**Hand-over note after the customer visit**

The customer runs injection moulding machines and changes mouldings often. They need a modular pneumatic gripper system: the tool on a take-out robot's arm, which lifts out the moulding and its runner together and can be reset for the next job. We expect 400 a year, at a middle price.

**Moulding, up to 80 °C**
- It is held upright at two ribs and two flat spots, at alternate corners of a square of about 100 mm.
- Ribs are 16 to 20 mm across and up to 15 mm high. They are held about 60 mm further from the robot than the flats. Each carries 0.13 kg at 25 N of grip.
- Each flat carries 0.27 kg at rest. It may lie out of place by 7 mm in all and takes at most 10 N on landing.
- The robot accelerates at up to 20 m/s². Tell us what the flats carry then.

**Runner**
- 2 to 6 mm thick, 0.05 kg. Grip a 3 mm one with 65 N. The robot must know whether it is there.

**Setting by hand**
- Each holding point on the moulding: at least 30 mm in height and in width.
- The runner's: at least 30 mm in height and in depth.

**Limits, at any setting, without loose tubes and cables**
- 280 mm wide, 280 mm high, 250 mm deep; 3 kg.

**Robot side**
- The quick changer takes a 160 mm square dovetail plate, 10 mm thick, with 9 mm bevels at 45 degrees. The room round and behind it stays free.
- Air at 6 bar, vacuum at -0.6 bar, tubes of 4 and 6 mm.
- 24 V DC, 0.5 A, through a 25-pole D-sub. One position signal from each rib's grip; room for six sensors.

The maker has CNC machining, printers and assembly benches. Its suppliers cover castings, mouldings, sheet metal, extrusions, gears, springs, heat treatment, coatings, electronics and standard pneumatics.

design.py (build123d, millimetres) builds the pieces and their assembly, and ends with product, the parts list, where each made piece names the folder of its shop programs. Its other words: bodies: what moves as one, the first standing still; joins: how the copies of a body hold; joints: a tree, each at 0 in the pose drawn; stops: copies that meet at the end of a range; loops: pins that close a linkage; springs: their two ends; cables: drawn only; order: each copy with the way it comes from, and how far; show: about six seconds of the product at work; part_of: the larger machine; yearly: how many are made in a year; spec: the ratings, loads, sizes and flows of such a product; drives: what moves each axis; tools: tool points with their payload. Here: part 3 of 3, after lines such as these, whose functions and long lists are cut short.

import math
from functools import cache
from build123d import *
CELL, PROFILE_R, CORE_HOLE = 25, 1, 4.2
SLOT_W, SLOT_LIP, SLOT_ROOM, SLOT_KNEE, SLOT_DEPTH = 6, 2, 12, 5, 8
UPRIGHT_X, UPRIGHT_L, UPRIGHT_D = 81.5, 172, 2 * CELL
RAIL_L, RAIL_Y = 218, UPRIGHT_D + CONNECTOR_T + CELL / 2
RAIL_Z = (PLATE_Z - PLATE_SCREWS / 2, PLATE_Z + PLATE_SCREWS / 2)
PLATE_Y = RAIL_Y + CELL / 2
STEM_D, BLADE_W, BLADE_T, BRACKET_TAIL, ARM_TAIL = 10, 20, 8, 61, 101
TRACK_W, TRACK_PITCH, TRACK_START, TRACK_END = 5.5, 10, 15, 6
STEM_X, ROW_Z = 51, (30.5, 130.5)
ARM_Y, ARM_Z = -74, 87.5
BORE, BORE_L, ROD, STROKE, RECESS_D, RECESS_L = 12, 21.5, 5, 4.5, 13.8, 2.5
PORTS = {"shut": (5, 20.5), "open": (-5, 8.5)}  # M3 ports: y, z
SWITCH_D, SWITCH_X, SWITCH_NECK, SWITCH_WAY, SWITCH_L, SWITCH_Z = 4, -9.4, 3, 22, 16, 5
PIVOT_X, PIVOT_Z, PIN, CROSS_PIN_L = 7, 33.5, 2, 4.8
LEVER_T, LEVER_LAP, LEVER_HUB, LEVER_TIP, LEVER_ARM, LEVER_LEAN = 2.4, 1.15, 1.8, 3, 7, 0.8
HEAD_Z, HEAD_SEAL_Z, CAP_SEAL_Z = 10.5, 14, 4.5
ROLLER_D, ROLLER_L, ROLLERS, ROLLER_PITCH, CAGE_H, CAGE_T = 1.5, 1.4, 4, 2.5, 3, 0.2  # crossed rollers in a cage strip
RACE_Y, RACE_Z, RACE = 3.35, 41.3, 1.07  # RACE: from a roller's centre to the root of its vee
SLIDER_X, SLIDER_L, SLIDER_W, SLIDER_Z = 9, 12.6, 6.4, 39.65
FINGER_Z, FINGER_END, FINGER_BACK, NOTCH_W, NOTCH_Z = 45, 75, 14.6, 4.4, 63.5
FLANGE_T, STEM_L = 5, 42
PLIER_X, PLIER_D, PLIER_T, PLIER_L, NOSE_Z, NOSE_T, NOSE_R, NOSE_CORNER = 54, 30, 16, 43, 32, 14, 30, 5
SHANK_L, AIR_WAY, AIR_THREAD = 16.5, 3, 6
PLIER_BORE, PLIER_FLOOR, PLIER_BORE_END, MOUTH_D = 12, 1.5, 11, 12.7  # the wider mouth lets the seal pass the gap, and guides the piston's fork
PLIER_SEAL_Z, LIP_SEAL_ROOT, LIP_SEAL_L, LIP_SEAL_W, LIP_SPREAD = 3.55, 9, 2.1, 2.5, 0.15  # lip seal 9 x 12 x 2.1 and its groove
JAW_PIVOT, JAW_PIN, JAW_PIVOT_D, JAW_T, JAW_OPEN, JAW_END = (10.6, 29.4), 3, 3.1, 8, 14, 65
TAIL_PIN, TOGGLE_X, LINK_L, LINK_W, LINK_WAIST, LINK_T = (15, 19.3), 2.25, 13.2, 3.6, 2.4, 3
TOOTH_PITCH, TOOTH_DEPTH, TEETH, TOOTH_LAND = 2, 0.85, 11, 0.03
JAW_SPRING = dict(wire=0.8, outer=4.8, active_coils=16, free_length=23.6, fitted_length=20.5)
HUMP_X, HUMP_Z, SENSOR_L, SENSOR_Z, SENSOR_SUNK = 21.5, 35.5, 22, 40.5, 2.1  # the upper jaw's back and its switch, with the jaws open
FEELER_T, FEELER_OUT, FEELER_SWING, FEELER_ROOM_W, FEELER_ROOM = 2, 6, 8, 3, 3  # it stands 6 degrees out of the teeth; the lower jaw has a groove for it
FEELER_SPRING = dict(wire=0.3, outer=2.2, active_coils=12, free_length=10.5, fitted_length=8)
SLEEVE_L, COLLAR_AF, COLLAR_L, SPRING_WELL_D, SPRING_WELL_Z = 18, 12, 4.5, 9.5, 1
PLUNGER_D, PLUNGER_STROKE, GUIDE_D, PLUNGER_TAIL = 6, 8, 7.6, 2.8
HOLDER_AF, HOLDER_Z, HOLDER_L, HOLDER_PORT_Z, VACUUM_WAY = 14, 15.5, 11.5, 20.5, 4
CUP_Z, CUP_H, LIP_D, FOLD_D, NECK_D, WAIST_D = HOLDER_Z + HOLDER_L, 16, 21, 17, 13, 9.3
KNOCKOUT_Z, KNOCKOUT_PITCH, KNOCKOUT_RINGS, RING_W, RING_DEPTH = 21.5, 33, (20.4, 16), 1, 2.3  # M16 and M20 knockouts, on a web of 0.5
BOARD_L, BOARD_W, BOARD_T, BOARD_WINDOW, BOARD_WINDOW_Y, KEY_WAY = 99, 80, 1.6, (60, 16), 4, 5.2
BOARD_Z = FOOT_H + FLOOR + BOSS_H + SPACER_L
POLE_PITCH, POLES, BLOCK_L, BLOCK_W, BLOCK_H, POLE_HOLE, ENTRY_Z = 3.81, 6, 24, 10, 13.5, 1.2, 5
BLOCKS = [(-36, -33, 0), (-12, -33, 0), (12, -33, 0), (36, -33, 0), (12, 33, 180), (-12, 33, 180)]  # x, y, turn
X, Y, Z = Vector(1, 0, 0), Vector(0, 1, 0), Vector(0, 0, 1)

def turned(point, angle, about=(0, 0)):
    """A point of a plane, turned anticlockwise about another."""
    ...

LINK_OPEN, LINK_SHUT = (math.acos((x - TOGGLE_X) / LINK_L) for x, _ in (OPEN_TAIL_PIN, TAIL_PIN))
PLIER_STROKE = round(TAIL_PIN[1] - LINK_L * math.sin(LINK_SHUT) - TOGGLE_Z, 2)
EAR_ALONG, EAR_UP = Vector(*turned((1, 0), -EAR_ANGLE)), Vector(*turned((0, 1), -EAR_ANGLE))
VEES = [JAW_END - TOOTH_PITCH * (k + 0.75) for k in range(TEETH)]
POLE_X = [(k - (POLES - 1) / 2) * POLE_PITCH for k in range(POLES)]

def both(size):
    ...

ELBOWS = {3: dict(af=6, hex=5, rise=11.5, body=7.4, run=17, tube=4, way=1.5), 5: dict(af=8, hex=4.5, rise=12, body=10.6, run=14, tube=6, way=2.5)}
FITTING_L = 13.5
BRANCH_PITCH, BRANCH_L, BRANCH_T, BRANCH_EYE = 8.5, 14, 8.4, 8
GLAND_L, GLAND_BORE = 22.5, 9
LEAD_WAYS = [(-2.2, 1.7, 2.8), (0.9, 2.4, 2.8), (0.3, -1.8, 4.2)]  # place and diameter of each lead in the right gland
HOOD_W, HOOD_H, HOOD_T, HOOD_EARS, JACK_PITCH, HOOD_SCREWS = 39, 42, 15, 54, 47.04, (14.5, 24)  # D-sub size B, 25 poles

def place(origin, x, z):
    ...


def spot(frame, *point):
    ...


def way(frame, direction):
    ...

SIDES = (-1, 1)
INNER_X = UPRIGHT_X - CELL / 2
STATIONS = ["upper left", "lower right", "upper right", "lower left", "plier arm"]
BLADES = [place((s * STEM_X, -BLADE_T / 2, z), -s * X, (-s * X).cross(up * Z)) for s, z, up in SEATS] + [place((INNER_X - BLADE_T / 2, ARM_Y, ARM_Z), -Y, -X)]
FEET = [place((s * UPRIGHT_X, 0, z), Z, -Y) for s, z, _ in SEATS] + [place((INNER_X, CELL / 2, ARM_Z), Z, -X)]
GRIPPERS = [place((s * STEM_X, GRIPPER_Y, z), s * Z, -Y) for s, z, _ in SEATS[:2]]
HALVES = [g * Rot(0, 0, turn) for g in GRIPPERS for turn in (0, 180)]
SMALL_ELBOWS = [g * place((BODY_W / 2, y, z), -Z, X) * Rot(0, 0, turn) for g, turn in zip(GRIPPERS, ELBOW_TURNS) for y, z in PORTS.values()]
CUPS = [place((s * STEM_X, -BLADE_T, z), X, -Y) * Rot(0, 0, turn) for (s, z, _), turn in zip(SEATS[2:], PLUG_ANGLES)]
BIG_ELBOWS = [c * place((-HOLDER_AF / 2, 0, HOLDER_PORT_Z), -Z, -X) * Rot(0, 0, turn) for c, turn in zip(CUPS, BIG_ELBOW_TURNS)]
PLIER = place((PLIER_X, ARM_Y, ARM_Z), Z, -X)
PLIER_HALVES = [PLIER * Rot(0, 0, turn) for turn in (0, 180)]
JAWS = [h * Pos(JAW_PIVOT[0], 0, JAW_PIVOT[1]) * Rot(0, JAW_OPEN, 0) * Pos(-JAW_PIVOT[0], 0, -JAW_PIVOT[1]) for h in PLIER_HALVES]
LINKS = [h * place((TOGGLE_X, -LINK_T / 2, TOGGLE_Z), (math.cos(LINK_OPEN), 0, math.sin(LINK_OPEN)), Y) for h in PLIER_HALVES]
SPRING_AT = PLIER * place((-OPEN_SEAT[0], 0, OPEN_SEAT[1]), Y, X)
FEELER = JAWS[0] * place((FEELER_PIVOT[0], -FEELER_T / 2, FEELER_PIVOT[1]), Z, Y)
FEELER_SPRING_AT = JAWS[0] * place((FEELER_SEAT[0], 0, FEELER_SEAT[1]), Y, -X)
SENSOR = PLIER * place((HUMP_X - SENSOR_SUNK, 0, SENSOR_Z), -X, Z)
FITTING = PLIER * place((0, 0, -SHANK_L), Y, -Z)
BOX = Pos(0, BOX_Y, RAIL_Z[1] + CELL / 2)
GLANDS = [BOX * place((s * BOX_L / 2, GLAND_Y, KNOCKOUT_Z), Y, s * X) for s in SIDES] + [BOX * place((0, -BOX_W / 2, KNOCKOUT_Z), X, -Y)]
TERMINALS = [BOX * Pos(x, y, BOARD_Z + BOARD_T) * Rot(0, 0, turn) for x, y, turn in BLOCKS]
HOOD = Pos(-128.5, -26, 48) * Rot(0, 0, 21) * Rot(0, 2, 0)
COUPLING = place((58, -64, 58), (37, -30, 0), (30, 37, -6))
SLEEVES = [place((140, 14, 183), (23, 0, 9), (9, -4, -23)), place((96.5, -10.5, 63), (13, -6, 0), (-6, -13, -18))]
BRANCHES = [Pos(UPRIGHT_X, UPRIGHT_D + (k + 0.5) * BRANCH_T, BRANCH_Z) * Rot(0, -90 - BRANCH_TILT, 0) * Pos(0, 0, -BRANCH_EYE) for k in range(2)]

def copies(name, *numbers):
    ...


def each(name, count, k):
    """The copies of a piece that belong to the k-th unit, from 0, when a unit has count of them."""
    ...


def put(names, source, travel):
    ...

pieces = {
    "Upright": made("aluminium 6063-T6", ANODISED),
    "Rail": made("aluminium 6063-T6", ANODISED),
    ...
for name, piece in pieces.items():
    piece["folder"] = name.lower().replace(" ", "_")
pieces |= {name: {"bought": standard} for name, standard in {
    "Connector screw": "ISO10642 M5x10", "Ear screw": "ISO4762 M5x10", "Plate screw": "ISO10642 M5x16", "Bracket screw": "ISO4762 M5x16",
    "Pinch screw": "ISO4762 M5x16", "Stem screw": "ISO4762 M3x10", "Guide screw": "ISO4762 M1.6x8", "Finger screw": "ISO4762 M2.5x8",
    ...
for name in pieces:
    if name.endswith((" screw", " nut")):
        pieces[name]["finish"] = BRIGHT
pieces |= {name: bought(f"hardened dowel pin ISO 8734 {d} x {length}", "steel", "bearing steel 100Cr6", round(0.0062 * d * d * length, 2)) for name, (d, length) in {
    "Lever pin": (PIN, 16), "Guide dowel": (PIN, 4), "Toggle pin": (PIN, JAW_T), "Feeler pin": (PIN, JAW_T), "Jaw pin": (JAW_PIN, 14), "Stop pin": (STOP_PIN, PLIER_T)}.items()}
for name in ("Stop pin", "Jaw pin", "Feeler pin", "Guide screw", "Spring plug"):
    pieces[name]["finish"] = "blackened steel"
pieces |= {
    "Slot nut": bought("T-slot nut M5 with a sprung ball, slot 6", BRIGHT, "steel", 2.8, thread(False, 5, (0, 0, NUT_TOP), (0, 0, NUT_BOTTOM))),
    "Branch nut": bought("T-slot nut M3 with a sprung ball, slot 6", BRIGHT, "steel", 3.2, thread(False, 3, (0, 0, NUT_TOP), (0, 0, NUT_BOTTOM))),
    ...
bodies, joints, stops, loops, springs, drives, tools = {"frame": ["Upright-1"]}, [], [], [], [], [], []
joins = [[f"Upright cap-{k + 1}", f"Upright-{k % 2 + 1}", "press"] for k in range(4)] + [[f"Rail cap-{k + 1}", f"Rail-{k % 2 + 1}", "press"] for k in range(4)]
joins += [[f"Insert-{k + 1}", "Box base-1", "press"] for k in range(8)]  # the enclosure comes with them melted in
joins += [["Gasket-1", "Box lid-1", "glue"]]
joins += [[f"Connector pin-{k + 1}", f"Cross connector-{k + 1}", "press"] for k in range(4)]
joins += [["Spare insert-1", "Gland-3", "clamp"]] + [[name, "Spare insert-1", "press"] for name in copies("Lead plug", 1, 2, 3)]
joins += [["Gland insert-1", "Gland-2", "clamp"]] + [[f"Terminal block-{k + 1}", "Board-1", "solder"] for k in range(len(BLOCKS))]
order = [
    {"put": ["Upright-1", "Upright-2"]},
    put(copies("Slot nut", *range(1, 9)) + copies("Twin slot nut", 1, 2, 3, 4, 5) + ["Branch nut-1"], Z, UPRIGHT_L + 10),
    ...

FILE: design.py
# Hand settings: each blade slides up its upright and along its own slots, and two screws lock both. The tool then hangs on the robot, clear of the floor.
BLADE_NAMES = copies("Bracket", 1, 2, 3, 4) + ["Plier arm-1"]
HEIGHTS = [(-62.6, 29), (-18, 15.7), (-23, 29), (-18, 62.6), (-15.7, 23)]  # to a neighbour, the box or an end cap; further if the neighbour is moved too
REACH_IN, REACH_OUT = BRACKET_TAIL - TRACK_END - (UPRIGHT_X - STEM_X), INNER_X - STEM_X - STEM_D / 2
REACHES = [(-REACH_OUT, REACH_IN)] * 4 + [(ARM_Y + ARM_TAIL - PLATE_Y, ARM_TAIL - TRACK_END - (CELL / 2 - ARM_Y))]
for k, station in enumerate(STATIONS):
    foot, blade_name, screws = f"{station} foot", BLADE_NAMES[k], each("Bracket screw", 2, k)
    upright_name = "Upright-1" if FEET[k].position.X < 0 else "Upright-2"
    bodies[foot] = [f"Twin slot nut-{k + 1}", f"Washer strip-{k + 1}", *screws]
    bodies[station] = [blade_name, f"Pinch screw-{k + 1}"]
    joints += [{"name": f"{station} height", "type": "slide", "on": "frame", "moves": foot, "at": FEET[k].position, "axis": Z, "range": HEIGHTS[k],
                "lifted": FEET[k].position.Z < ARM_Z - 1, "holds_by": [f"Twin slot nut-{k + 1}", upright_name]},
               {"name": f"{station} reach", "type": "slide", "on": foot, "moves": station, "at": FEET[k].position, "axis": way(BLADES[k], X), "range": REACHES[k],
                "holds_by": [f"Washer strip-{k + 1}", blade_name]}]
    out = way(FEET[k], Z)
    order += [put(blade_name, out, 12), put(f"Washer strip-{k + 1}", out, 12), put(screws, out, 20), put(f"Pinch screw-{k + 1}", way(BLADES[k], EAR_UP), 18)]

# Parallel grippers: at 6 bar the piston pulls with 56 N and pushes with 68 N; the levers pass that on at 1 to 1.
# Greased seals and pivots take 12 N of it, which leaves a grip of 44 N over both jaws. Bores, seals, levers and races get pneumatic grease.
# The exhaust throttles on the robot's valves set the speed; unthrottled, the bumpers keep a jaw's blow on its lever under 60 N.
# Each jaw's cage strips are picked by grade to leave no play. Stem and guide screws get medium thread lock; finger screws go in dry, at 0.4 N m.
LEVER_SWING = math.degrees(math.atan(STROKE / 2 / PIVOT_X))
HOOK_ON = 40  # the angle at which a lever is slid on to the cross pin
JAW_RANGE = [round(turned((-LEVER_LEAN, LEVER_ARM), -s * LEVER_SWING)[0] + LEVER_LEAN, 2) for s in SIDES]
GRIPPER_NAMES = ["upper gripper", "lower gripper"]
STEM_SLIDES = [(-19, 20), (-19, 12.1)]  # both stems pull right out, the lower one once the sensor's coupling is held aside
for k, (name, g) in enumerate(zip(GRIPPER_NAMES, GRIPPERS)):
    n, ram, ahead, side = k + 1, f"{name} piston", way(g, Z), way(g, Y)
    casing = f"Gripper body-{n}"
    rear_bumper, front_bumper = each("Bumper", 2, k)
    bodies[name] = [casing, *[f"{p}-{n}" for p in ("Gripper stem", "Bore cap", "Cap seal", "Rod bush", "Rod seal", "Jaw guide", "Switch", "Switch screw")], rear_bumper,
                    *each("Guide screw", 4, k), *[c for p in ("Stem screw", "Lever pin", "Guide dowel", "Small elbow stud", "Small elbow") for c in each(p, 2, k)]]
    bodies[ram] = [*[f"{p}-{n}" for p in ("Gripper piston", "Piston seal", "Guide ring", "Magnet", "Cross pin")], front_bumper]
    joins += [[f"Magnet-{n}", f"Gripper piston-{n}", "glue"], [f"Guide ring-{n}", f"Gripper piston-{n}", "snap"], [f"Rod bush-{n}", casing, "press"],
              [front_bumper, f"Gripper piston-{n}", "press"], [rear_bumper, f"Bore cap-{n}", "press"]]
    joins += [[pin, casing, "press"] for pin in each("Lever pin", 2, k) + each("Guide dowel", 2, k)]
    joins += [[swivel, stud, "press"] for swivel, stud in zip(each("Small elbow", 2, k), each("Small elbow stud", 2, k))]  # they swivel stiffly
    joints += [{"name": f"{name} stem", "type": "turn-slide", "on": STATIONS[k], "moves": name, "at": BLADES[k].position, "axis": ahead,
                "range": {"slide": STEM_SLIDES[k], "turn": [-180, 180]}, "comes_out": k == 0, "lifted": k == 1, "holds_by": [BLADE_NAMES[k], f"Gripper stem-{n}"]},
               {"name": name, "type": "slide", "on": name, "moves": ram, "at": spot(g, 0, 0, HEAD_SEAL_Z), "axis": ahead, "range": both(STROKE)}]
    stops += [{"joint": name, "at": -STROKE / 2, "between": [f"Gripper piston-{n}", rear_bumper]},
              {"joint": name, "at": STROKE / 2, "between": [front_bumper, f"Rod bush-{n}"]}]
    drives.append({"joint": name, "by": [casing, f"Gripper piston-{n}"], "rated": 56, "peak": 67, "speed": 200})
    tools.append({"on": f"Jaw guide-{n}", "at": spot(g, 0, 0, NOTCH_Z + 5), "payload_kg": 0.13})
    guide_steps, lever_steps = [{"put": [f"Jaw guide-{n}"]}], []
    for j in (2 * k, 2 * k + 1):
        h, m, crank, slider = HALVES[j], j + 1, f"{name} lever {j % 2 + 1}", f"{name} jaw {j % 2 + 1}"
        strips = [[f"Roller cage-{i + 1}", *each("Roller", ROLLERS, i)] for i in (2 * j, 2 * j + 1)]  # they roll at half the jaw's speed
        bodies[crank] = [f"Lever-{m}"]
        bodies[slider] = [f"Base jaw-{m}", f"Cage stopper-{m}", f"Finger-{m}", *strips[0], *strips[1],
                          *[c for p in ("Finger sleeve", "Finger washer", "Lock washer", "Finger screw") for c in each(p, 2, j)]]
        joints += [{"name": crank, "type": "hinge", "on": name, "moves": crank, "at": spot(h, PIVOT_X, 0, PIVOT_Z), "axis": way(h, Y), "range": both(2 * math.ceil(LEVER_SWING))},
                   {"name": slider, "type": "slide", "on": name, "moves": slider, "at": spot(h, SLIDER_X, 0, RACE_Z), "axis": way(h, X), "range": JAW_RANGE}]
        loops += [{"between": [crank, ram], "type": "slot", "at": spot(h, 0, 0, PIVOT_Z), "axis": way(h, Y), "along": way(h, X)},
                  {"between": [slider, crank], "type": "slot", "at": spot(h, PIVOT_X - LEVER_LEAN, 0, PIVOT_Z + LEVER_ARM), "axis": way(h, Y), "along": ahead}]
        guide_steps += [{"group": slider, "steps": [{"put": [f"Base jaw-{m}"]}, put(f"Cage stopper-{m}", -ahead, 6), put(strips[0], way(h, -Y), 5), put(strips[1], way(h, Y), 5)]},
                        put(f"@{slider}", way(h, X), 20)]
        lever_steps += [{**put(f"Lever-{m}", way(h * Rot(0, -HOOK_ON, 0), X), 16), "turn": {"at": spot(h, 0, 0, PIVOT_Z), "axis": way(h, -Y), "angle": HOOK_ON}},
                        put(f"Lever pin-{m}", side, 20)]
    steps = [
        {"put": [casing]}, put(f"Rod seal-{n}", -ahead, 30), put(f"Rod bush-{n}", -ahead, 30),
        {"group": ram, "steps": [{"put": [f"Gripper piston-{n}"]}, put(f"Magnet-{n}", -ahead, 8), put(f"Piston seal-{n}", -ahead, 10), put(f"Guide ring-{n}", ahead, 22),
                                 put(front_bumper, ahead, 22), put(f"Cross pin-{n}", side, 8)]},
        put(f"@{ram}", -ahead, 40),
        {"group": f"{name} cap", "steps": [{"put": [f"Bore cap-{n}"]}, put(f"Cap seal-{n}", ahead, 8), put(rear_bumper, ahead, 5)]}, put(f"@{name} cap", -ahead, 14),
        *lever_steps,
        put(each("Guide dowel", 2, k), ahead, 8),
        {"group": f"{name} guide", "steps": guide_steps}, put(f"@{name} guide", ahead, 10), put(each("Guide screw", 4, k), ahead, 14),
        put(f"Switch-{n}", -ahead, 26), put(f"Switch screw-{n}", way(g, -X), 8),
        put(f"Gripper stem-{n}", -ahead, 8), put(each("Stem screw", 2, k), -ahead, 14),
        *[put([stud, swivel], way(g, X), 8) for stud, swivel in zip(each("Small elbow stud", 2, k), each("Small elbow", 2, k))],
    ]
    for j in (2 * k, 2 * k + 1):
        out = way(HALVES[j], X)
        steps += [put(f"Finger-{j + 1}", out, 8), *[put(each(p, 2, j), out, 12) for p in ("Finger sleeve", "Finger washer", "Lock washer", "Finger screw")]]
    order += [{"group": name, "steps": steps}, put(f"@{name}", ahead, 30)]

# Sprue plier: 68 N on the piston at 6 bar. After friction and spring, both jaws together grip a 3 mm runner with 65 N or more in their inner four
# teeth; at the middle of the teeth they give 73 N on 2 mm, 60 N on 3 mm and 44 N on 6 mm. The toggle stops 15 degrees short of dead centre; from
# there the spring drives the piston home with 8 N, against 2 N of the lip seal. Bore, seal and pins get pneumatic grease, the spring's plug thread lock.
JAW_NAMES, TIPWARD, PLIER_SIDE = ["Upper jaw-1", "Lower jaw-1"], way(PLIER, Z), way(PLIER, Y)
bodies["plier"] = ["Plier body-1", "Jaw pin-1", "Jaw pin-2", "Stop pin-1", "Straight fitting-1", "Release ring-1", "Jaw spring-1"]
bodies["plier piston"] = ["Plier piston-1", "Plier seal-1", "Toggle pin-1", "Toggle pin-2"]
joins += [[pin, "Plier body-1", "press"] for pin in ("Jaw pin-1", "Jaw pin-2", "Stop pin-1")] + [[pin, "Plier piston-1", "press"] for pin in copies("Toggle pin", 1, 2)]
joins += [[pin, "Upper jaw-1", "press"] for pin in ("Toggle pin-3", "Feeler pin-1", "Feeler stop-1")] + [["Toggle pin-4", "Lower jaw-1", "press"], ["Feeler magnet-1", "Feeler-1", "glue"]]
joints += [{"name": "plier shank", "type": "turn-slide", "on": "plier arm", "moves": "plier", "at": BLADES[4].position, "axis": TIPWARD,
            "range": {"slide": [PLIER_X - INNER_X + BLADE_T, PLIER_X + SHANK_L - INNER_X], "turn": [-180, 180]}, "holds_by": ["Plier arm-1", "Plier body-1"]},
           {"name": "plier", "type": "slide", "on": "plier", "moves": "plier piston", "at": spot(PLIER, 0, 0, PLIER_SEAL_Z), "axis": TIPWARD, "range": [0, PLIER_STROKE]}]
stops += [{"joint": "plier", "at": 0, "between": ["Plier piston-1", "Plier body-1"]}, {"joint": "plier", "at": PLIER_STROKE, "between": ["Plier piston-1", "Stop pin-1"]}]
drives.append({"joint": "plier", "by": ["Plier body-1", "Plier piston-1"], "rated": 67, "peak": 67, "speed": 100})
tools.append({"on": "Plier body-1", "at": spot(PLIER, 0, 0, VEES[TEETH // 2]), "payload_kg": 0.05})

for k, (name, h) in enumerate(zip(("upper jaw", "lower jaw"), PLIER_HALVES)):
    bodies[name], bodies[f"{name} link"] = [JAW_NAMES[k], f"Toggle pin-{k + 3}"], [f"Toggle link-{k + 1}"]
    joints += [{"name": name, "type": "hinge", "on": "plier", "moves": name, "at": spot(h, JAW_PIVOT[0], 0, JAW_PIVOT[1]), "axis": way(h, -Y), "range": [0, JAW_OPEN]},
               {"name": f"{name} link", "type": "hinge", "on": "plier piston", "moves": f"{name} link", "at": spot(LINKS[k], 0, 0, LINK_T / 2), "axis": way(h, Y),
                "range": [0, math.ceil(math.degrees(LINK_OPEN - LINK_SHUT))]}]
    loops.append({"between": [f"{name} link", name], "at": spot(LINKS[k], LINK_L, 0, LINK_T / 2), "axis": way(h, Y)})
bodies["upper jaw"] += ["Sprue sensor-1", "Sensor screw-1", "Feeler pin-1", "Feeler stop-1", "Feeler spring-1"]
bodies["lower jaw"] += ["Spring plug-1"]
bodies["feeler"] = ["Feeler-1", "Feeler magnet-1"]
joints.append({"name": "feeler", "type": "hinge", "on": "upper jaw", "moves": "feeler", "at": spot(FEELER, 0, 0, FEELER_T / 2), "axis": PLIER_SIDE, "range": [0, FEELER_SWING]})
stops += [{"joint": "feeler", "at": angle, "between": ["Feeler-1", "Feeler stop-1"]} for angle in (0, FEELER_SWING)]
springs += [{"copy": "Jaw spring-1", "from": ["lower jaw", SPRING_AT.position], "to": ["upper jaw", spot(SPRING_AT, 0, 0, JAW_SPRING["fitted_length"])]},
            {"copy": "Feeler spring-1", "from": ["upper jaw", FEELER_SPRING_AT.position], "to": ["feeler", spot(FEELER_SPRING_AT, 0, 0, FEELER_SPRING["fitted_length"])]}]
TEETHWARD = way(JAWS[0], -X)
order += [
    {"group": "plier", "steps": [
        {"put": ["Plier body-1"]},
        {"group": "toggle", "steps": [
            {"put": ["Plier piston-1"]}, put("Plier seal-1", -TIPWARD, 6), put(copies("Toggle link", 1, 2), TIPWARD, 12), put(copies("Toggle pin", 1, 2), PLIER_SIDE, 12),
            put("Lower jaw-1", -Z, 20), put("Toggle pin-4", PLIER_SIDE, 12),
            {"group": "sensing jaw", "steps": [
                {"put": ["Upper jaw-1"]}, put("Feeler spring-1", TEETHWARD, 12),
                {"group": "feeler", "steps": [{"put": ["Feeler-1"]}, put("Feeler magnet-1", PLIER_SIDE, 5)]}, put("@feeler", TEETHWARD, 12),
                put(["Feeler pin-1", "Feeler stop-1"], PLIER_SIDE, 12), put("Sprue sensor-1", TIPWARD, 28), put("Sensor screw-1", Z, 8)]},
            put("@sensing jaw", Z, 20), put("Toggle pin-3", PLIER_SIDE, 12)]},
        put("@toggle", TIPWARD, 45), put(["Jaw pin-1", "Jaw pin-2", "Stop pin-1"], PLIER_SIDE, 20),
        put("Jaw spring-1", -Z, 28), put("Spring plug-1", -Z, 10)]},
    put("@plier", TIPWARD, 20), put(["Straight fitting-1", "Release ring-1"], -TIPWARD, 10),
]

# Cups: each rides on a sprung plunger, which takes up the stroke when it lands on the moulding. The spring's 5 N of preload outdo the 3 N with
# which the bushes drag under the rated load. That rating is the cup's hold at -0.6 bar with a factor of 2, at rest; the robot's acceleration comes off it.
CUP_NAMES = ["upper cup", "lower cup"]
for k, (name, c) in enumerate(zip(CUP_NAMES, CUPS)):
    n, holder, ahead = k + 1, f"{name} sleeve", way(c, Z)
    bodies[holder] = [f"Cup sleeve-{n}", f"Cup spring-{n}", *each("Cup bush", 2, k)]
    bodies[name] = [f"{p}-{n}" for p in ("Cup plunger", "Clip", "Suction cup", "Plug seal", "Port plug", "Big elbow stud", "Big elbow")]
    joins += [[bush, f"Cup sleeve-{n}", "press"] for bush in each("Cup bush", 2, k)]
    joins += [[f"Suction cup-{n}", f"Cup plunger-{n}", "snap"], [f"Clip-{n}", f"Cup plunger-{n}", "snap"],
              [f"Big elbow-{n}", f"Big elbow stud-{n}", "press"]]  # it swivels stiffly
    joints += [{"name": holder, "type": "turn-slide", "on": STATIONS[k + 2], "moves": holder, "at": BLADES[k + 2].position, "axis": ahead,
                "range": {"slide": [0, SLEEVE_L], "turn": [-180, 180]}, "comes_out": True, "holds_by": [BLADE_NAMES[k + 2], f"Cup sleeve-{n}"]},
               # the round plunger can turn too, as far as its tube lets it
               {"name": name, "type": "slide", "on": holder, "moves": name, "at": c.position, "axis": -ahead, "range": [0, PLUNGER_STROKE]}]
    stops += [{"joint": name, "at": 0, "between": [f"Clip-{n}", f"Cup sleeve-{n}"]},
              {"joint": name, "at": PLUNGER_STROKE, "between": [f"Cup plunger-{n}", f"Cup sleeve-{n}"]}]
    springs.append({"copy": f"Cup spring-{n}", "from": [holder, spot(c, 0, 0, SPRING_WELL_Z)], "to": [name, spot(c, 0, 0, HOLDER_Z)]})
    tools.append({"on": f"Suction cup-{n}", "at": spot(c, 0, 0, CUP_Z + CUP_H), "payload_kg": 0.27})
    order += [{"group": name, "steps": [
        {"put": [f"Cup sleeve-{n}"]}, put(f"Cup bush-{2 * k + 1}", -ahead, 8), put(f"Cup bush-{2 * k + 2}", ahead, 12),
        put(f"Cup spring-{n}", ahead, 10), put(f"Cup plunger-{n}", ahead, 42), put(f"Clip-{n}", way(c, -X), 12),
        put(f"Plug seal-{n}", way(c, X), 5), put(f"Port plug-{n}", way(c, X), 8), put([f"Big elbow stud-{n}", f"Big elbow-{n}"], way(c, -X), 8),
        put(f"Suction cup-{n}", ahead, 10)]}, put(f"@{name}", ahead, 25)]

# The plug and the upper label dangle on their cables.
# So do the coupling and the lower label, which go with the station beneath them
bodies["plug"] = ["Plug insert-1", *[c for p in ("Hood half", "Hood screw", "Hood nut", "Jack screw") for c in each(p, 2, 0)]]
bodies["upper label"] = ["Label sleeve-1"]
bodies["lower right"] += ["Coupling plug-1", "Coupling nut-1", "Coupling socket-1", "Label sleeve-2"]
joints += [{"name": name, "type": "ball", "on": "frame", "moves": name, "at": frame.position, "axis": way(frame, Z), "slack": True}
           for name, frame in (("plug", HOOD * Pos(0, 0, HOOD_H)), ("upper label", SLEEVES[0]))]

order += [
    {"group": "box", "steps": [
        {"put": ["Box base-1"]}, put(each("Insert", 8, 0), Z, 45), put("Gland-1", -X, 12), put("Gland-2", X, 12), put("Gland nut-1", X, 8), put("Gland nut-2", -X, 8),
        put("Gland-3", -Y, 12), put("Gland nut-3", Y, 8), put("Spare insert-1", -Y, 14), put(each("Lead plug", 3, 0), -Y, 14),
        put("Gland insert-1", X, 14), put(each("Spacer", 4, 0), Z, 45), put("Box plate-1", -Z, 10), put(each("Box sleeve", 4, 0), Z, 45),
        put(each("Sealing washer", 4, 0), Z, 45), put(copies("Box screw", 3, 4), Z, 55), put(copies("Box nut", 1, 2), -Z, 12)]},
    put("@box", Z, 20), put(copies("Box screw", 1, 2), Z, 55),
    {"group": "board", "steps": [{"put": ["Board-1"]}, *[put([f"Terminal block-{k + 1}", f"Terminal pushers-{k + 1}"], Z, 8) for k in range(len(BLOCKS))]]},
    put("@board", Z, 15), put(each("Board screw", 4, 0), Z, 20),
    {"group": "lid", "steps": [{"put": ["Box lid-1"]}, {"put": ["Gasket-1"], "in_place": "poured"}]}, put("@lid", Z, 20), put(each("Lid screw", 4, 0), Z, 22),
    {"group": "plug", "steps": [{"put": ["Hood half-2"]}, put("Plug insert-1", way(HOOD, -Y), 12), put("Hood half-1", way(HOOD, -Y), 12),
                                put(copies("Hood nut", 1, 2), way(HOOD, -Y), 6), put(copies("Hood screw", 1, 2), way(HOOD, Y), 18),
                                put(copies("Jack screw", 1, 2), way(HOOD, Z), 16)]},
    put("@plug", -X, 40),
    put(["Coupling plug-1", "Coupling nut-1", "Coupling socket-1"], X, 70),
    put(each("Label sleeve", 2, 0), X, 40),
]


def line(d, finish, *stations):
    """A tube or cable through (body, point) or (body, point, direction); between its ends it takes the mean of the two legs."""
    points = [Vector(s[1]) for s in stations]
    legs = [(b - a).normalized() for a, b in zip(points, points[1:])]
    means = [(a + b).normalized() for a, b in zip(legs[:1] + legs, legs + legs[-1:])]
    return {"d": d, "finish": finish, "through": [[s[0], p, s[2] if len(s) > 2 else mean] for s, p, mean in zip(stations, points, means)]}


def on(body, *points):
    return [(body, p) for p in points]


def leaving(body, frame, point, direction, depth=3):
    """Two stations, inside a fitting's mouth and at it."""
    return [(body, spot(frame, *(Vector(point) - direction * back)), way(frame, direction)) for back in (depth, 0)]


def entering(*mouth):
    return [(body, point, -direction) for body, point, direction in reversed(leaving(*mouth))]


def elbow_mouth(body, frame, d):
    return body, frame, (ELBOWS[d]["run"], 0, ELBOWS[d]["rise"]), X


def branch_mouth(k, leg):
    """Leg 0 is the supply; -1 and 1 are the two outlets."""
    return ("frame", BRANCHES[k], (leg * BRANCH_PITCH / 2, 0, BRANCH_L), Z) if leg else ("frame", BRANCHES[k], (0, 0, -BRANCH_L), -Z)


def in_box(*points):
    return on("frame", *[spot(BOX, *p) for p in points])


def core(finish, start, block_number, pole):
    """One core, from the end of its cable's jacket up through the board's window into a terminal."""
    entry = (POLE_X[pole], BLOCK_W / 2, ENTRY_Z)
    x, y, turn = BLOCKS[block_number]
    toward, x = (1, x - POLE_X[pole]) if turn else (-1, x + POLE_X[pole])
    rise = (max(-26, min(26, x * 0.6)), BOARD_WINDOW_Y + 3 * toward, BOARD_Z + BOARD_T / 2)
    return line(1.2, finish, *in_box(start), ("frame", spot(BOX, *rise), Z), *in_box((x * 0.9, y - 17 * toward, BOARD_Z + BOARD_T + ENTRY_Z + 1)),
                *entering("frame", TERMINALS[block_number], entry, Y))


def tie(body, frame, d, *band):
    """A cable tie's band, from its head round to its head, and the head."""
    points, white = [spot(frame, x, y, 0) for x, y in band], "#efefe8 plastic"
    return line(d, white, *on(body, *points, points[0])), line(2 * d, white, *on(body, *[spot(frame, *band[0], s * d) for s in SIDES]))


BLUE, YELLOW, GREY, PALE, BLACK = "#1479d6 plastic", "#eed200 plastic", "#8f979e plastic", "#c9c8c0 plastic", "black rubber"
CORE_COLOURS = ["#6b3d1e plastic", BLACK, "#1c3f9e plastic"]  # plus, signal, zero
MAIN_END, LEAD_ENDS = (-36, -10, KNOCKOUT_Z), [(24, -10, KNOCKOUT_Z + 2), (24, -5, KNOCKOUT_Z + 2), (34, -11, KNOCKOUT_Z - 2)]
TAIL_X, TIE_Z = STEM_X + BRACKET_TAIL, ROW_Z[1] + TRACK_PITCH / 2
ON_RAIL, UNDER_RAIL = RAIL_Z[0] + CELL / 2 - SLOT_KNEE, RAIL_Z[1] - CELL / 2 + SLOT_KNEE  # a 6 mm tube in a slot
TIED_X, TIED_Y, TIED_Z = 80, PLATE_Y - 6, RAIL_Z[1] - CELL / 2 - 3.2


def in_slot(z, reach, mouth):
    """Stations into a rail's slot, along it toward -x, and out again."""
    return [("frame", (reach, RAIL_Y, mouth)), *[("frame", (x, RAIL_Y, z), -X) for x in (reach - 22, 22 - reach)], ("frame", (-reach, RAIL_Y, mouth))]


def half_turn(x, y, start, end):
    """Stations of a half circle toward +x, from one height to another."""
    r = (end - start) / 2
    return [("frame", (x + abs(r) * s, y, start + r * (1 - c)), Vector(c, 0, s * r / abs(r))) for c, s in (turned((1, 0), angle) for angle in range(0, 181, 45))]


def through_gland(k, y, z, *_):
    return [("frame", spot(GLANDS[k], y, z * SIDES[k], height), way(GLANDS[k], Z)) for height in (-8, GLAND_L)]


# Supply: 24 V DC, 0.5 A at most, from the robot through the D-sub plug and the grey main cable to J5 (1: plus, 2: zero), fuse F1 and diode D10.
# Upper gripper's switch: channel 1 (J3.1 to 3), grey lead. Lower gripper's switch: channel 2 (J3.4 to 6), grey lead.
# Sprue sensor: channel 3 (J4.1 to 3), black lead with the M8 coupling. The signals go back on J5.6 to 4.
# J5.3, J6.6 and J6.5 have cores for three more sensors, whose leads come in through the front gland; two more channels are spare.
# Air, 6 bar, from the robot's valves: blue 6 to the plier; blue 4 opens and grey 4 shuts both grippers; a yellow 6 brings vacuum to each cup.
# No tube passes behind the rails, so the changer has the plate and all room round it. The blue 6 lies in the upper rail's lower slot, with the upper
# cup's tube tied to it; the lower cup's tube lies in the lower rail's upper slot
# The stop circuit is the robot's and the moulding machine's.
cables = [
    line(8.5, GREY, *in_box(MAIN_END), *through_gland(0, 0, 0), *on("frame", (-103, 12, 184), (-112, 13, 163)), ("upper left", (-113, 5.5, TIE_Z), -Z),
         *on("frame", (-115, 9, 105), (-113, 27, 91), (-107, 47, 95), (-101, 56, 115), (-100, 40, 152), (-100, 33, 184), (-103, 17, 196), (-107, -3, 192), (-112, -14, 174)),
         ("upper left", (-117, -6, TIE_Z), -Z),
         *on("frame", (-117, -8, 114), (-114, -3, 90), (-109, 13, 77), (-104, 32, 79), (-101, 46, 96), (-99, 43, 131), (-103, 37, 165), (-112, 22, 174), (-120, 6, 166)),
         ("upper left", (-125.5, -2.5, TIE_Z), Vector(-0.1, -0.5, -1)), *entering("plug", HOOD, (0, 0, HOOD_H + 2.5), Z, HOOD_H - 2.5)),
    *[core(colour, MAIN_END, 4, pole) for pole, colour in {0: CORE_COLOURS[0], 1: CORE_COLOURS[2], 5: "white plastic", 4: "green plastic", 3: YELLOW, 2: GREY}.items()],
    *[core(colour, MAIN_END, 5, pole) for pole, colour in {5: "#d58aa4 plastic", 4: "#b8241c plastic"}.items()],
    *[core(colour, LEAD_ENDS[k], 2 + k // 2, k % 2 * 3 + pole) for k in range(3) for pole, colour in enumerate(CORE_COLOURS)],
    line(2.8, PALE, *in_box(LEAD_ENDS[0]), *through_gland(1, *LEAD_WAYS[0]), *on("frame", (109, 9, 197), (125, 9, 193), (134, 9, 180), (131, 7, 163), (118, 5, 147)),
         ("upper right", (109, 2, TIE_Z)), *on("frame", (102, 15, 127), (100, 43, 124), (90, 55, 125), (70, 54, 127), (52, 38, 131), (20, 28, 142), (-6, 20, 150), (-31, 8, 150), (-45, -10, 146)),
         ("upper gripper", (-50, -24, 142), Vector(-0.2, -1, -0.2)), *entering("upper gripper", GRIPPERS[0], (SWITCH_X, 0, SWITCH_Z - 2), -Z)),
    line(2.8, PALE, *in_box(LEAD_ENDS[1]), *through_gland(1, *LEAD_WAYS[1]), *on("frame", (109, 13, 195), (124, 13, 192), (133, 13, 180), (131, 10, 163), (118, 8, 147)),
         ("upper right", (112, 4, TIE_Z)), *on("frame", (103, 3, 116), (100, -2, 97), (94, -2, 70), (85, -2, 55), (68, -13, 43), (63, -12, 29), (56, -17, 20)),
         *entering("lower gripper", GRIPPERS[1], (SWITCH_X, 0, -FLANGE_T - 1), -Z, 12)),
    line(4.2, BLACK, *in_box(LEAD_ENDS[2]), *through_gland(1, *LEAD_WAYS[2]), *on("frame", (103, 16, 193), (114, 16, 198), (128, 17, 200)), *leaving("upper label", SLEEVES[0], (0, 0, 11.5), Z, 23),
         *on("frame", (134, 14, 153)), ("upper right", (111, 9, TIE_Z)), *on("frame", (106, 5, 110), (104, 2, 92)), *leaving("lower right", SLEEVES[1], (0, 0, 11.5), Z, 23),
         *entering("lower right", COUPLING, (0, 0, 47), Z, 20)),
    line(3, PALE, *leaving("upper jaw", SENSOR, (0, 0, HUMP_Z - SENSOR_Z), -Z, 6), *on("plier", (35, -72, 108), (42, -62, 101)), *on("plier arm", (47, -47, 81), (58, -33, 74), (71, -14, 74), (72, -9, 86), (72, -13, 93)),
         ("plier arm", (70.5, -28, 95.5), -Y), *on("plier arm", (72, -45, 92), (73, -61, 82), (68, -78, 73), (60, -78, 65)), *entering("lower right", COUPLING, (0, 0, 0), -Z, 27)),
    line(6, BLUE, *leaving("plier", FITTING, (0, 0, FITTING_L + 2.6), Z, 10), *on("frame", (101, -71, 89), (116, -58, 96), (125, -35, 105), (122, -14, 119)),
         ("upper right", (115, 8, 129)), *on("frame", (113, 29, 133), (106, 51, 133), (93, 64, 137)), *in_slot(UNDER_RAIL, 74, 145),
         *on("frame", (-96, RAIL_Y, 131), (-104, 66, 108), (-106, 65, 81), (-122, 66, 60), (-140, 61, 42), (-168, 0, 22), (-172, -22, 18), (-170, -42, 18))),
    line(4, PALE, *leaving(*elbow_mouth("upper gripper", SMALL_ELBOWS[0], 3)), *on("frame", (-15, -28, 110), (10, -10, 111), (31, 12, 112), (51, 42, 107)), *entering(*branch_mouth(0, 1))),
    line(4, PALE, *leaving(*elbow_mouth("lower gripper", SMALL_ELBOWS[2], 3)), *on("frame", (31, -27, 53), (38, -6, 48), (48, 14, 54), (54, 34, 68), (59, 51, 88)),
         *entering(*branch_mouth(0, -1))),
    line(4, BLUE, *leaving(*elbow_mouth("upper gripper", SMALL_ELBOWS[1], 3)), *on("frame", (-30, -16, 108), (-6, 2, 107), (21, 22, 105), (48, 50, 103)), *entering(*branch_mouth(1, 1))),
    line(4, BLUE, *leaving(*elbow_mouth("lower gripper", SMALL_ELBOWS[3], 3)), *on("frame", (35, -10, 55), (33, 12, 60), (45, 34, 60), (58, 52, 66), (62, 62, 85)),
         *entering(*branch_mouth(1, -1))),
    line(4, PALE, *leaving(*branch_mouth(0, 0)), *on("frame", (120, 54, 116))),
    line(4, BLUE, *leaving(*branch_mouth(1, 0)), *on("frame", (121, 62, 115))),
    line(6, YELLOW, *leaving(*elbow_mouth("upper cup", BIG_ELBOWS[0], 5)), *on("frame", (49, 10, 104), (50, 32, 97), (53, 54, 94), (64, 70, 94)),
         *half_turn(TIED_X + 2, TIED_Y, 95, TIED_Z), ("frame", (-TIED_X, TIED_Y, TIED_Z), -X), *on("frame", (-94, TIED_Y, 135)), ("frame", (-100, TIED_Y, 120), -Z),
         *on("frame", (-97, 71, 94), (-98, 59, 70), (-106, 43, 50), (-110, 27, 30), (-104, 14, 19))),
    line(6, YELLOW, *leaving(*elbow_mouth("lower cup", BIG_ELBOWS[1], 5)),
         *on("frame", (-18, -25, 13), (1, -12, 17), (19, 2, 23), (51, 29, 48), (60, 45, 63), (69, 59, 78)),
         *half_turn(86, RAIL_Y, 84, ON_RAIL), ("frame", (-72, RAIL_Y, ON_RAIL), -X), ("frame", (-96, RAIL_Y, 53), Vector(-1, 0, 0.15)),
         *on("frame", (-114, 57, 52), (-121, 38, 38), (-116, 21, 20), (-106, 8, 10), (-94, -4, 8), (-77, -12, 5))),
    *tie("upper left", Pos(-TAIL_X, 0, TIE_Z), 2.4, (-19.5, -4.5), (-13, -9), (-5, -11.5), (2.5, -10), (5, -6), (5, 0), (4.5, 6.5), (0, 11), (-5, 9.5), (-16.5, 2.5)),
    *tie("upper right", Pos(TAIL_X, 0, TIE_Z), 1.8, (2, -9.5), (-3, -9.5), (-4.5, -6), (-5.5, 1), (-4.5, 9.5), (-0.5, 12), (2.5, 8), (2, -2)),
    *tie("plier arm", place((INNER_X - BLADE_T / 2, -28, ARM_Z), X, -Y), 1.8, (8.5, 3), (8, 9), (4.5, 11), (-3.5, 11), (-5, 9), (-5, -9), (-3.5, -11), (3.5, -11), (5.5, -9)),
    *tie("upper gripper", place((-STEM_X, -24, ROW_Z[1]), X, -Y), 1.8, (1.5, 15), (4, 11), (6, 0), (4.2, -4.2), (0, -6), (-4.2, -4.2), (-6, 0), (-1.5, 12)),
    *[part for x in both(2 * TIED_X) for part in tie("frame", place((x, RAIL_Y, TIED_Z), Y, X), 1.8, (3, -4), (8.5, -3.6), (10.4, 0), (7, 2.2), (2, 2.2), (-3.9, 1), (-2, -3))],
]

SET_UP = {"upper left height": -12, "upper left reach": 8, "upper gripper stem.turn": 15, "upper right height": 12, "upper right reach": 8,
          "lower left height": 10, "lower left reach": 12, "lower right reach": 10, "plier arm height": 6, "plier arm reach": 6}

product = {
    "name": "Modular take-out gripper",
    "yearly": 400,
    "part_of": "take-out robot of an injection moulding machine",
    "pieces": pieces, "bodies": bodies, "joins": joins, "joints": joints, "stops": stops, "loops": loops, "springs": springs,
    "drives": drives, "tools": tools, "cables": cables, "order": order,
    "show": [
        {"move": SET_UP, "seconds": 1},
        {"move": {"upper gripper": STROKE / 2, "lower gripper": STROKE / 2}, "seconds": 0.6},
        {"move": {"upper cup": PLUNGER_STROKE, "lower cup": PLUNGER_STROKE}, "seconds": 0.8},
        {"move": {"upper gripper": -STROKE / 2, "lower gripper": -STROKE / 2, "plier": PLIER_STROKE}, "seconds": 0.8},
        {"move": {"upper cup": 0, "lower cup": 0}, "seconds": 0.8},
        {"move": {"upper gripper": STROKE / 2, "lower gripper": STROKE / 2}, "seconds": 0.6},
        {"move": {"plier": 0}, "seconds": 0.6},
        {"move": {"upper gripper": 0, "lower gripper": 0, **dict.fromkeys(SET_UP, 0)}, "seconds": 1},
    ],
    "spec": {
        "grams": 2500,
        "volts": 24,
        # Each gripper jaw presses with half of the rated 25 N
        "work": [*[{"drive": name, "by": "fluid", "out": f"{name} jaw 1", "travel": 4.2, "newtons": 12.5, "rated": 56} for name in GRIPPER_NAMES],
                 # one jaw's least torque, wide open; it rises to 1070 N mm as the toggle straightens, and gives the rated 65 N over both jaws on a 3 mm runner only in the inner four teeth
                 {"drive": "plier", "by": "fluid", "out": "upper jaw", "travel": JAW_OPEN, "newtons": 290, "rated": 67}],
        "loads": [{"in": body, "bar": 6} for body in ("Gripper body-1", "Gripper body-2", "Plier body-1")],
        "flows": [*[{"of": "air", "bar": 6, "in": spot(e, ELBOWS[3]["run"] / 2, 0, ELBOWS[3]["rise"]), "out": spot(GRIPPERS[k // 2], 2.5, 0.9 * y, z), "bore": 1.2}
                    for k, (e, (y, z)) in enumerate(zip(SMALL_ELBOWS, list(PORTS.values()) * 2))],
                  {"of": "air", "bar": 6, "in": spot(PLIER, 0, 0, AIR_THREAD - SHANK_L), "out": spot(PLIER, 0, 0, PLIER_FLOOR - 1), "bore": 2},
                  *[{"of": "air", "in": spot(c, 0, 0, CUP_Z + CUP_H - 3), "out": spot(e, ELBOWS[5]["run"] / 2, 0, ELBOWS[5]["rise"]), "bore": 2} for c, e in zip(CUPS, BIG_ELBOWS)]],
    },
}
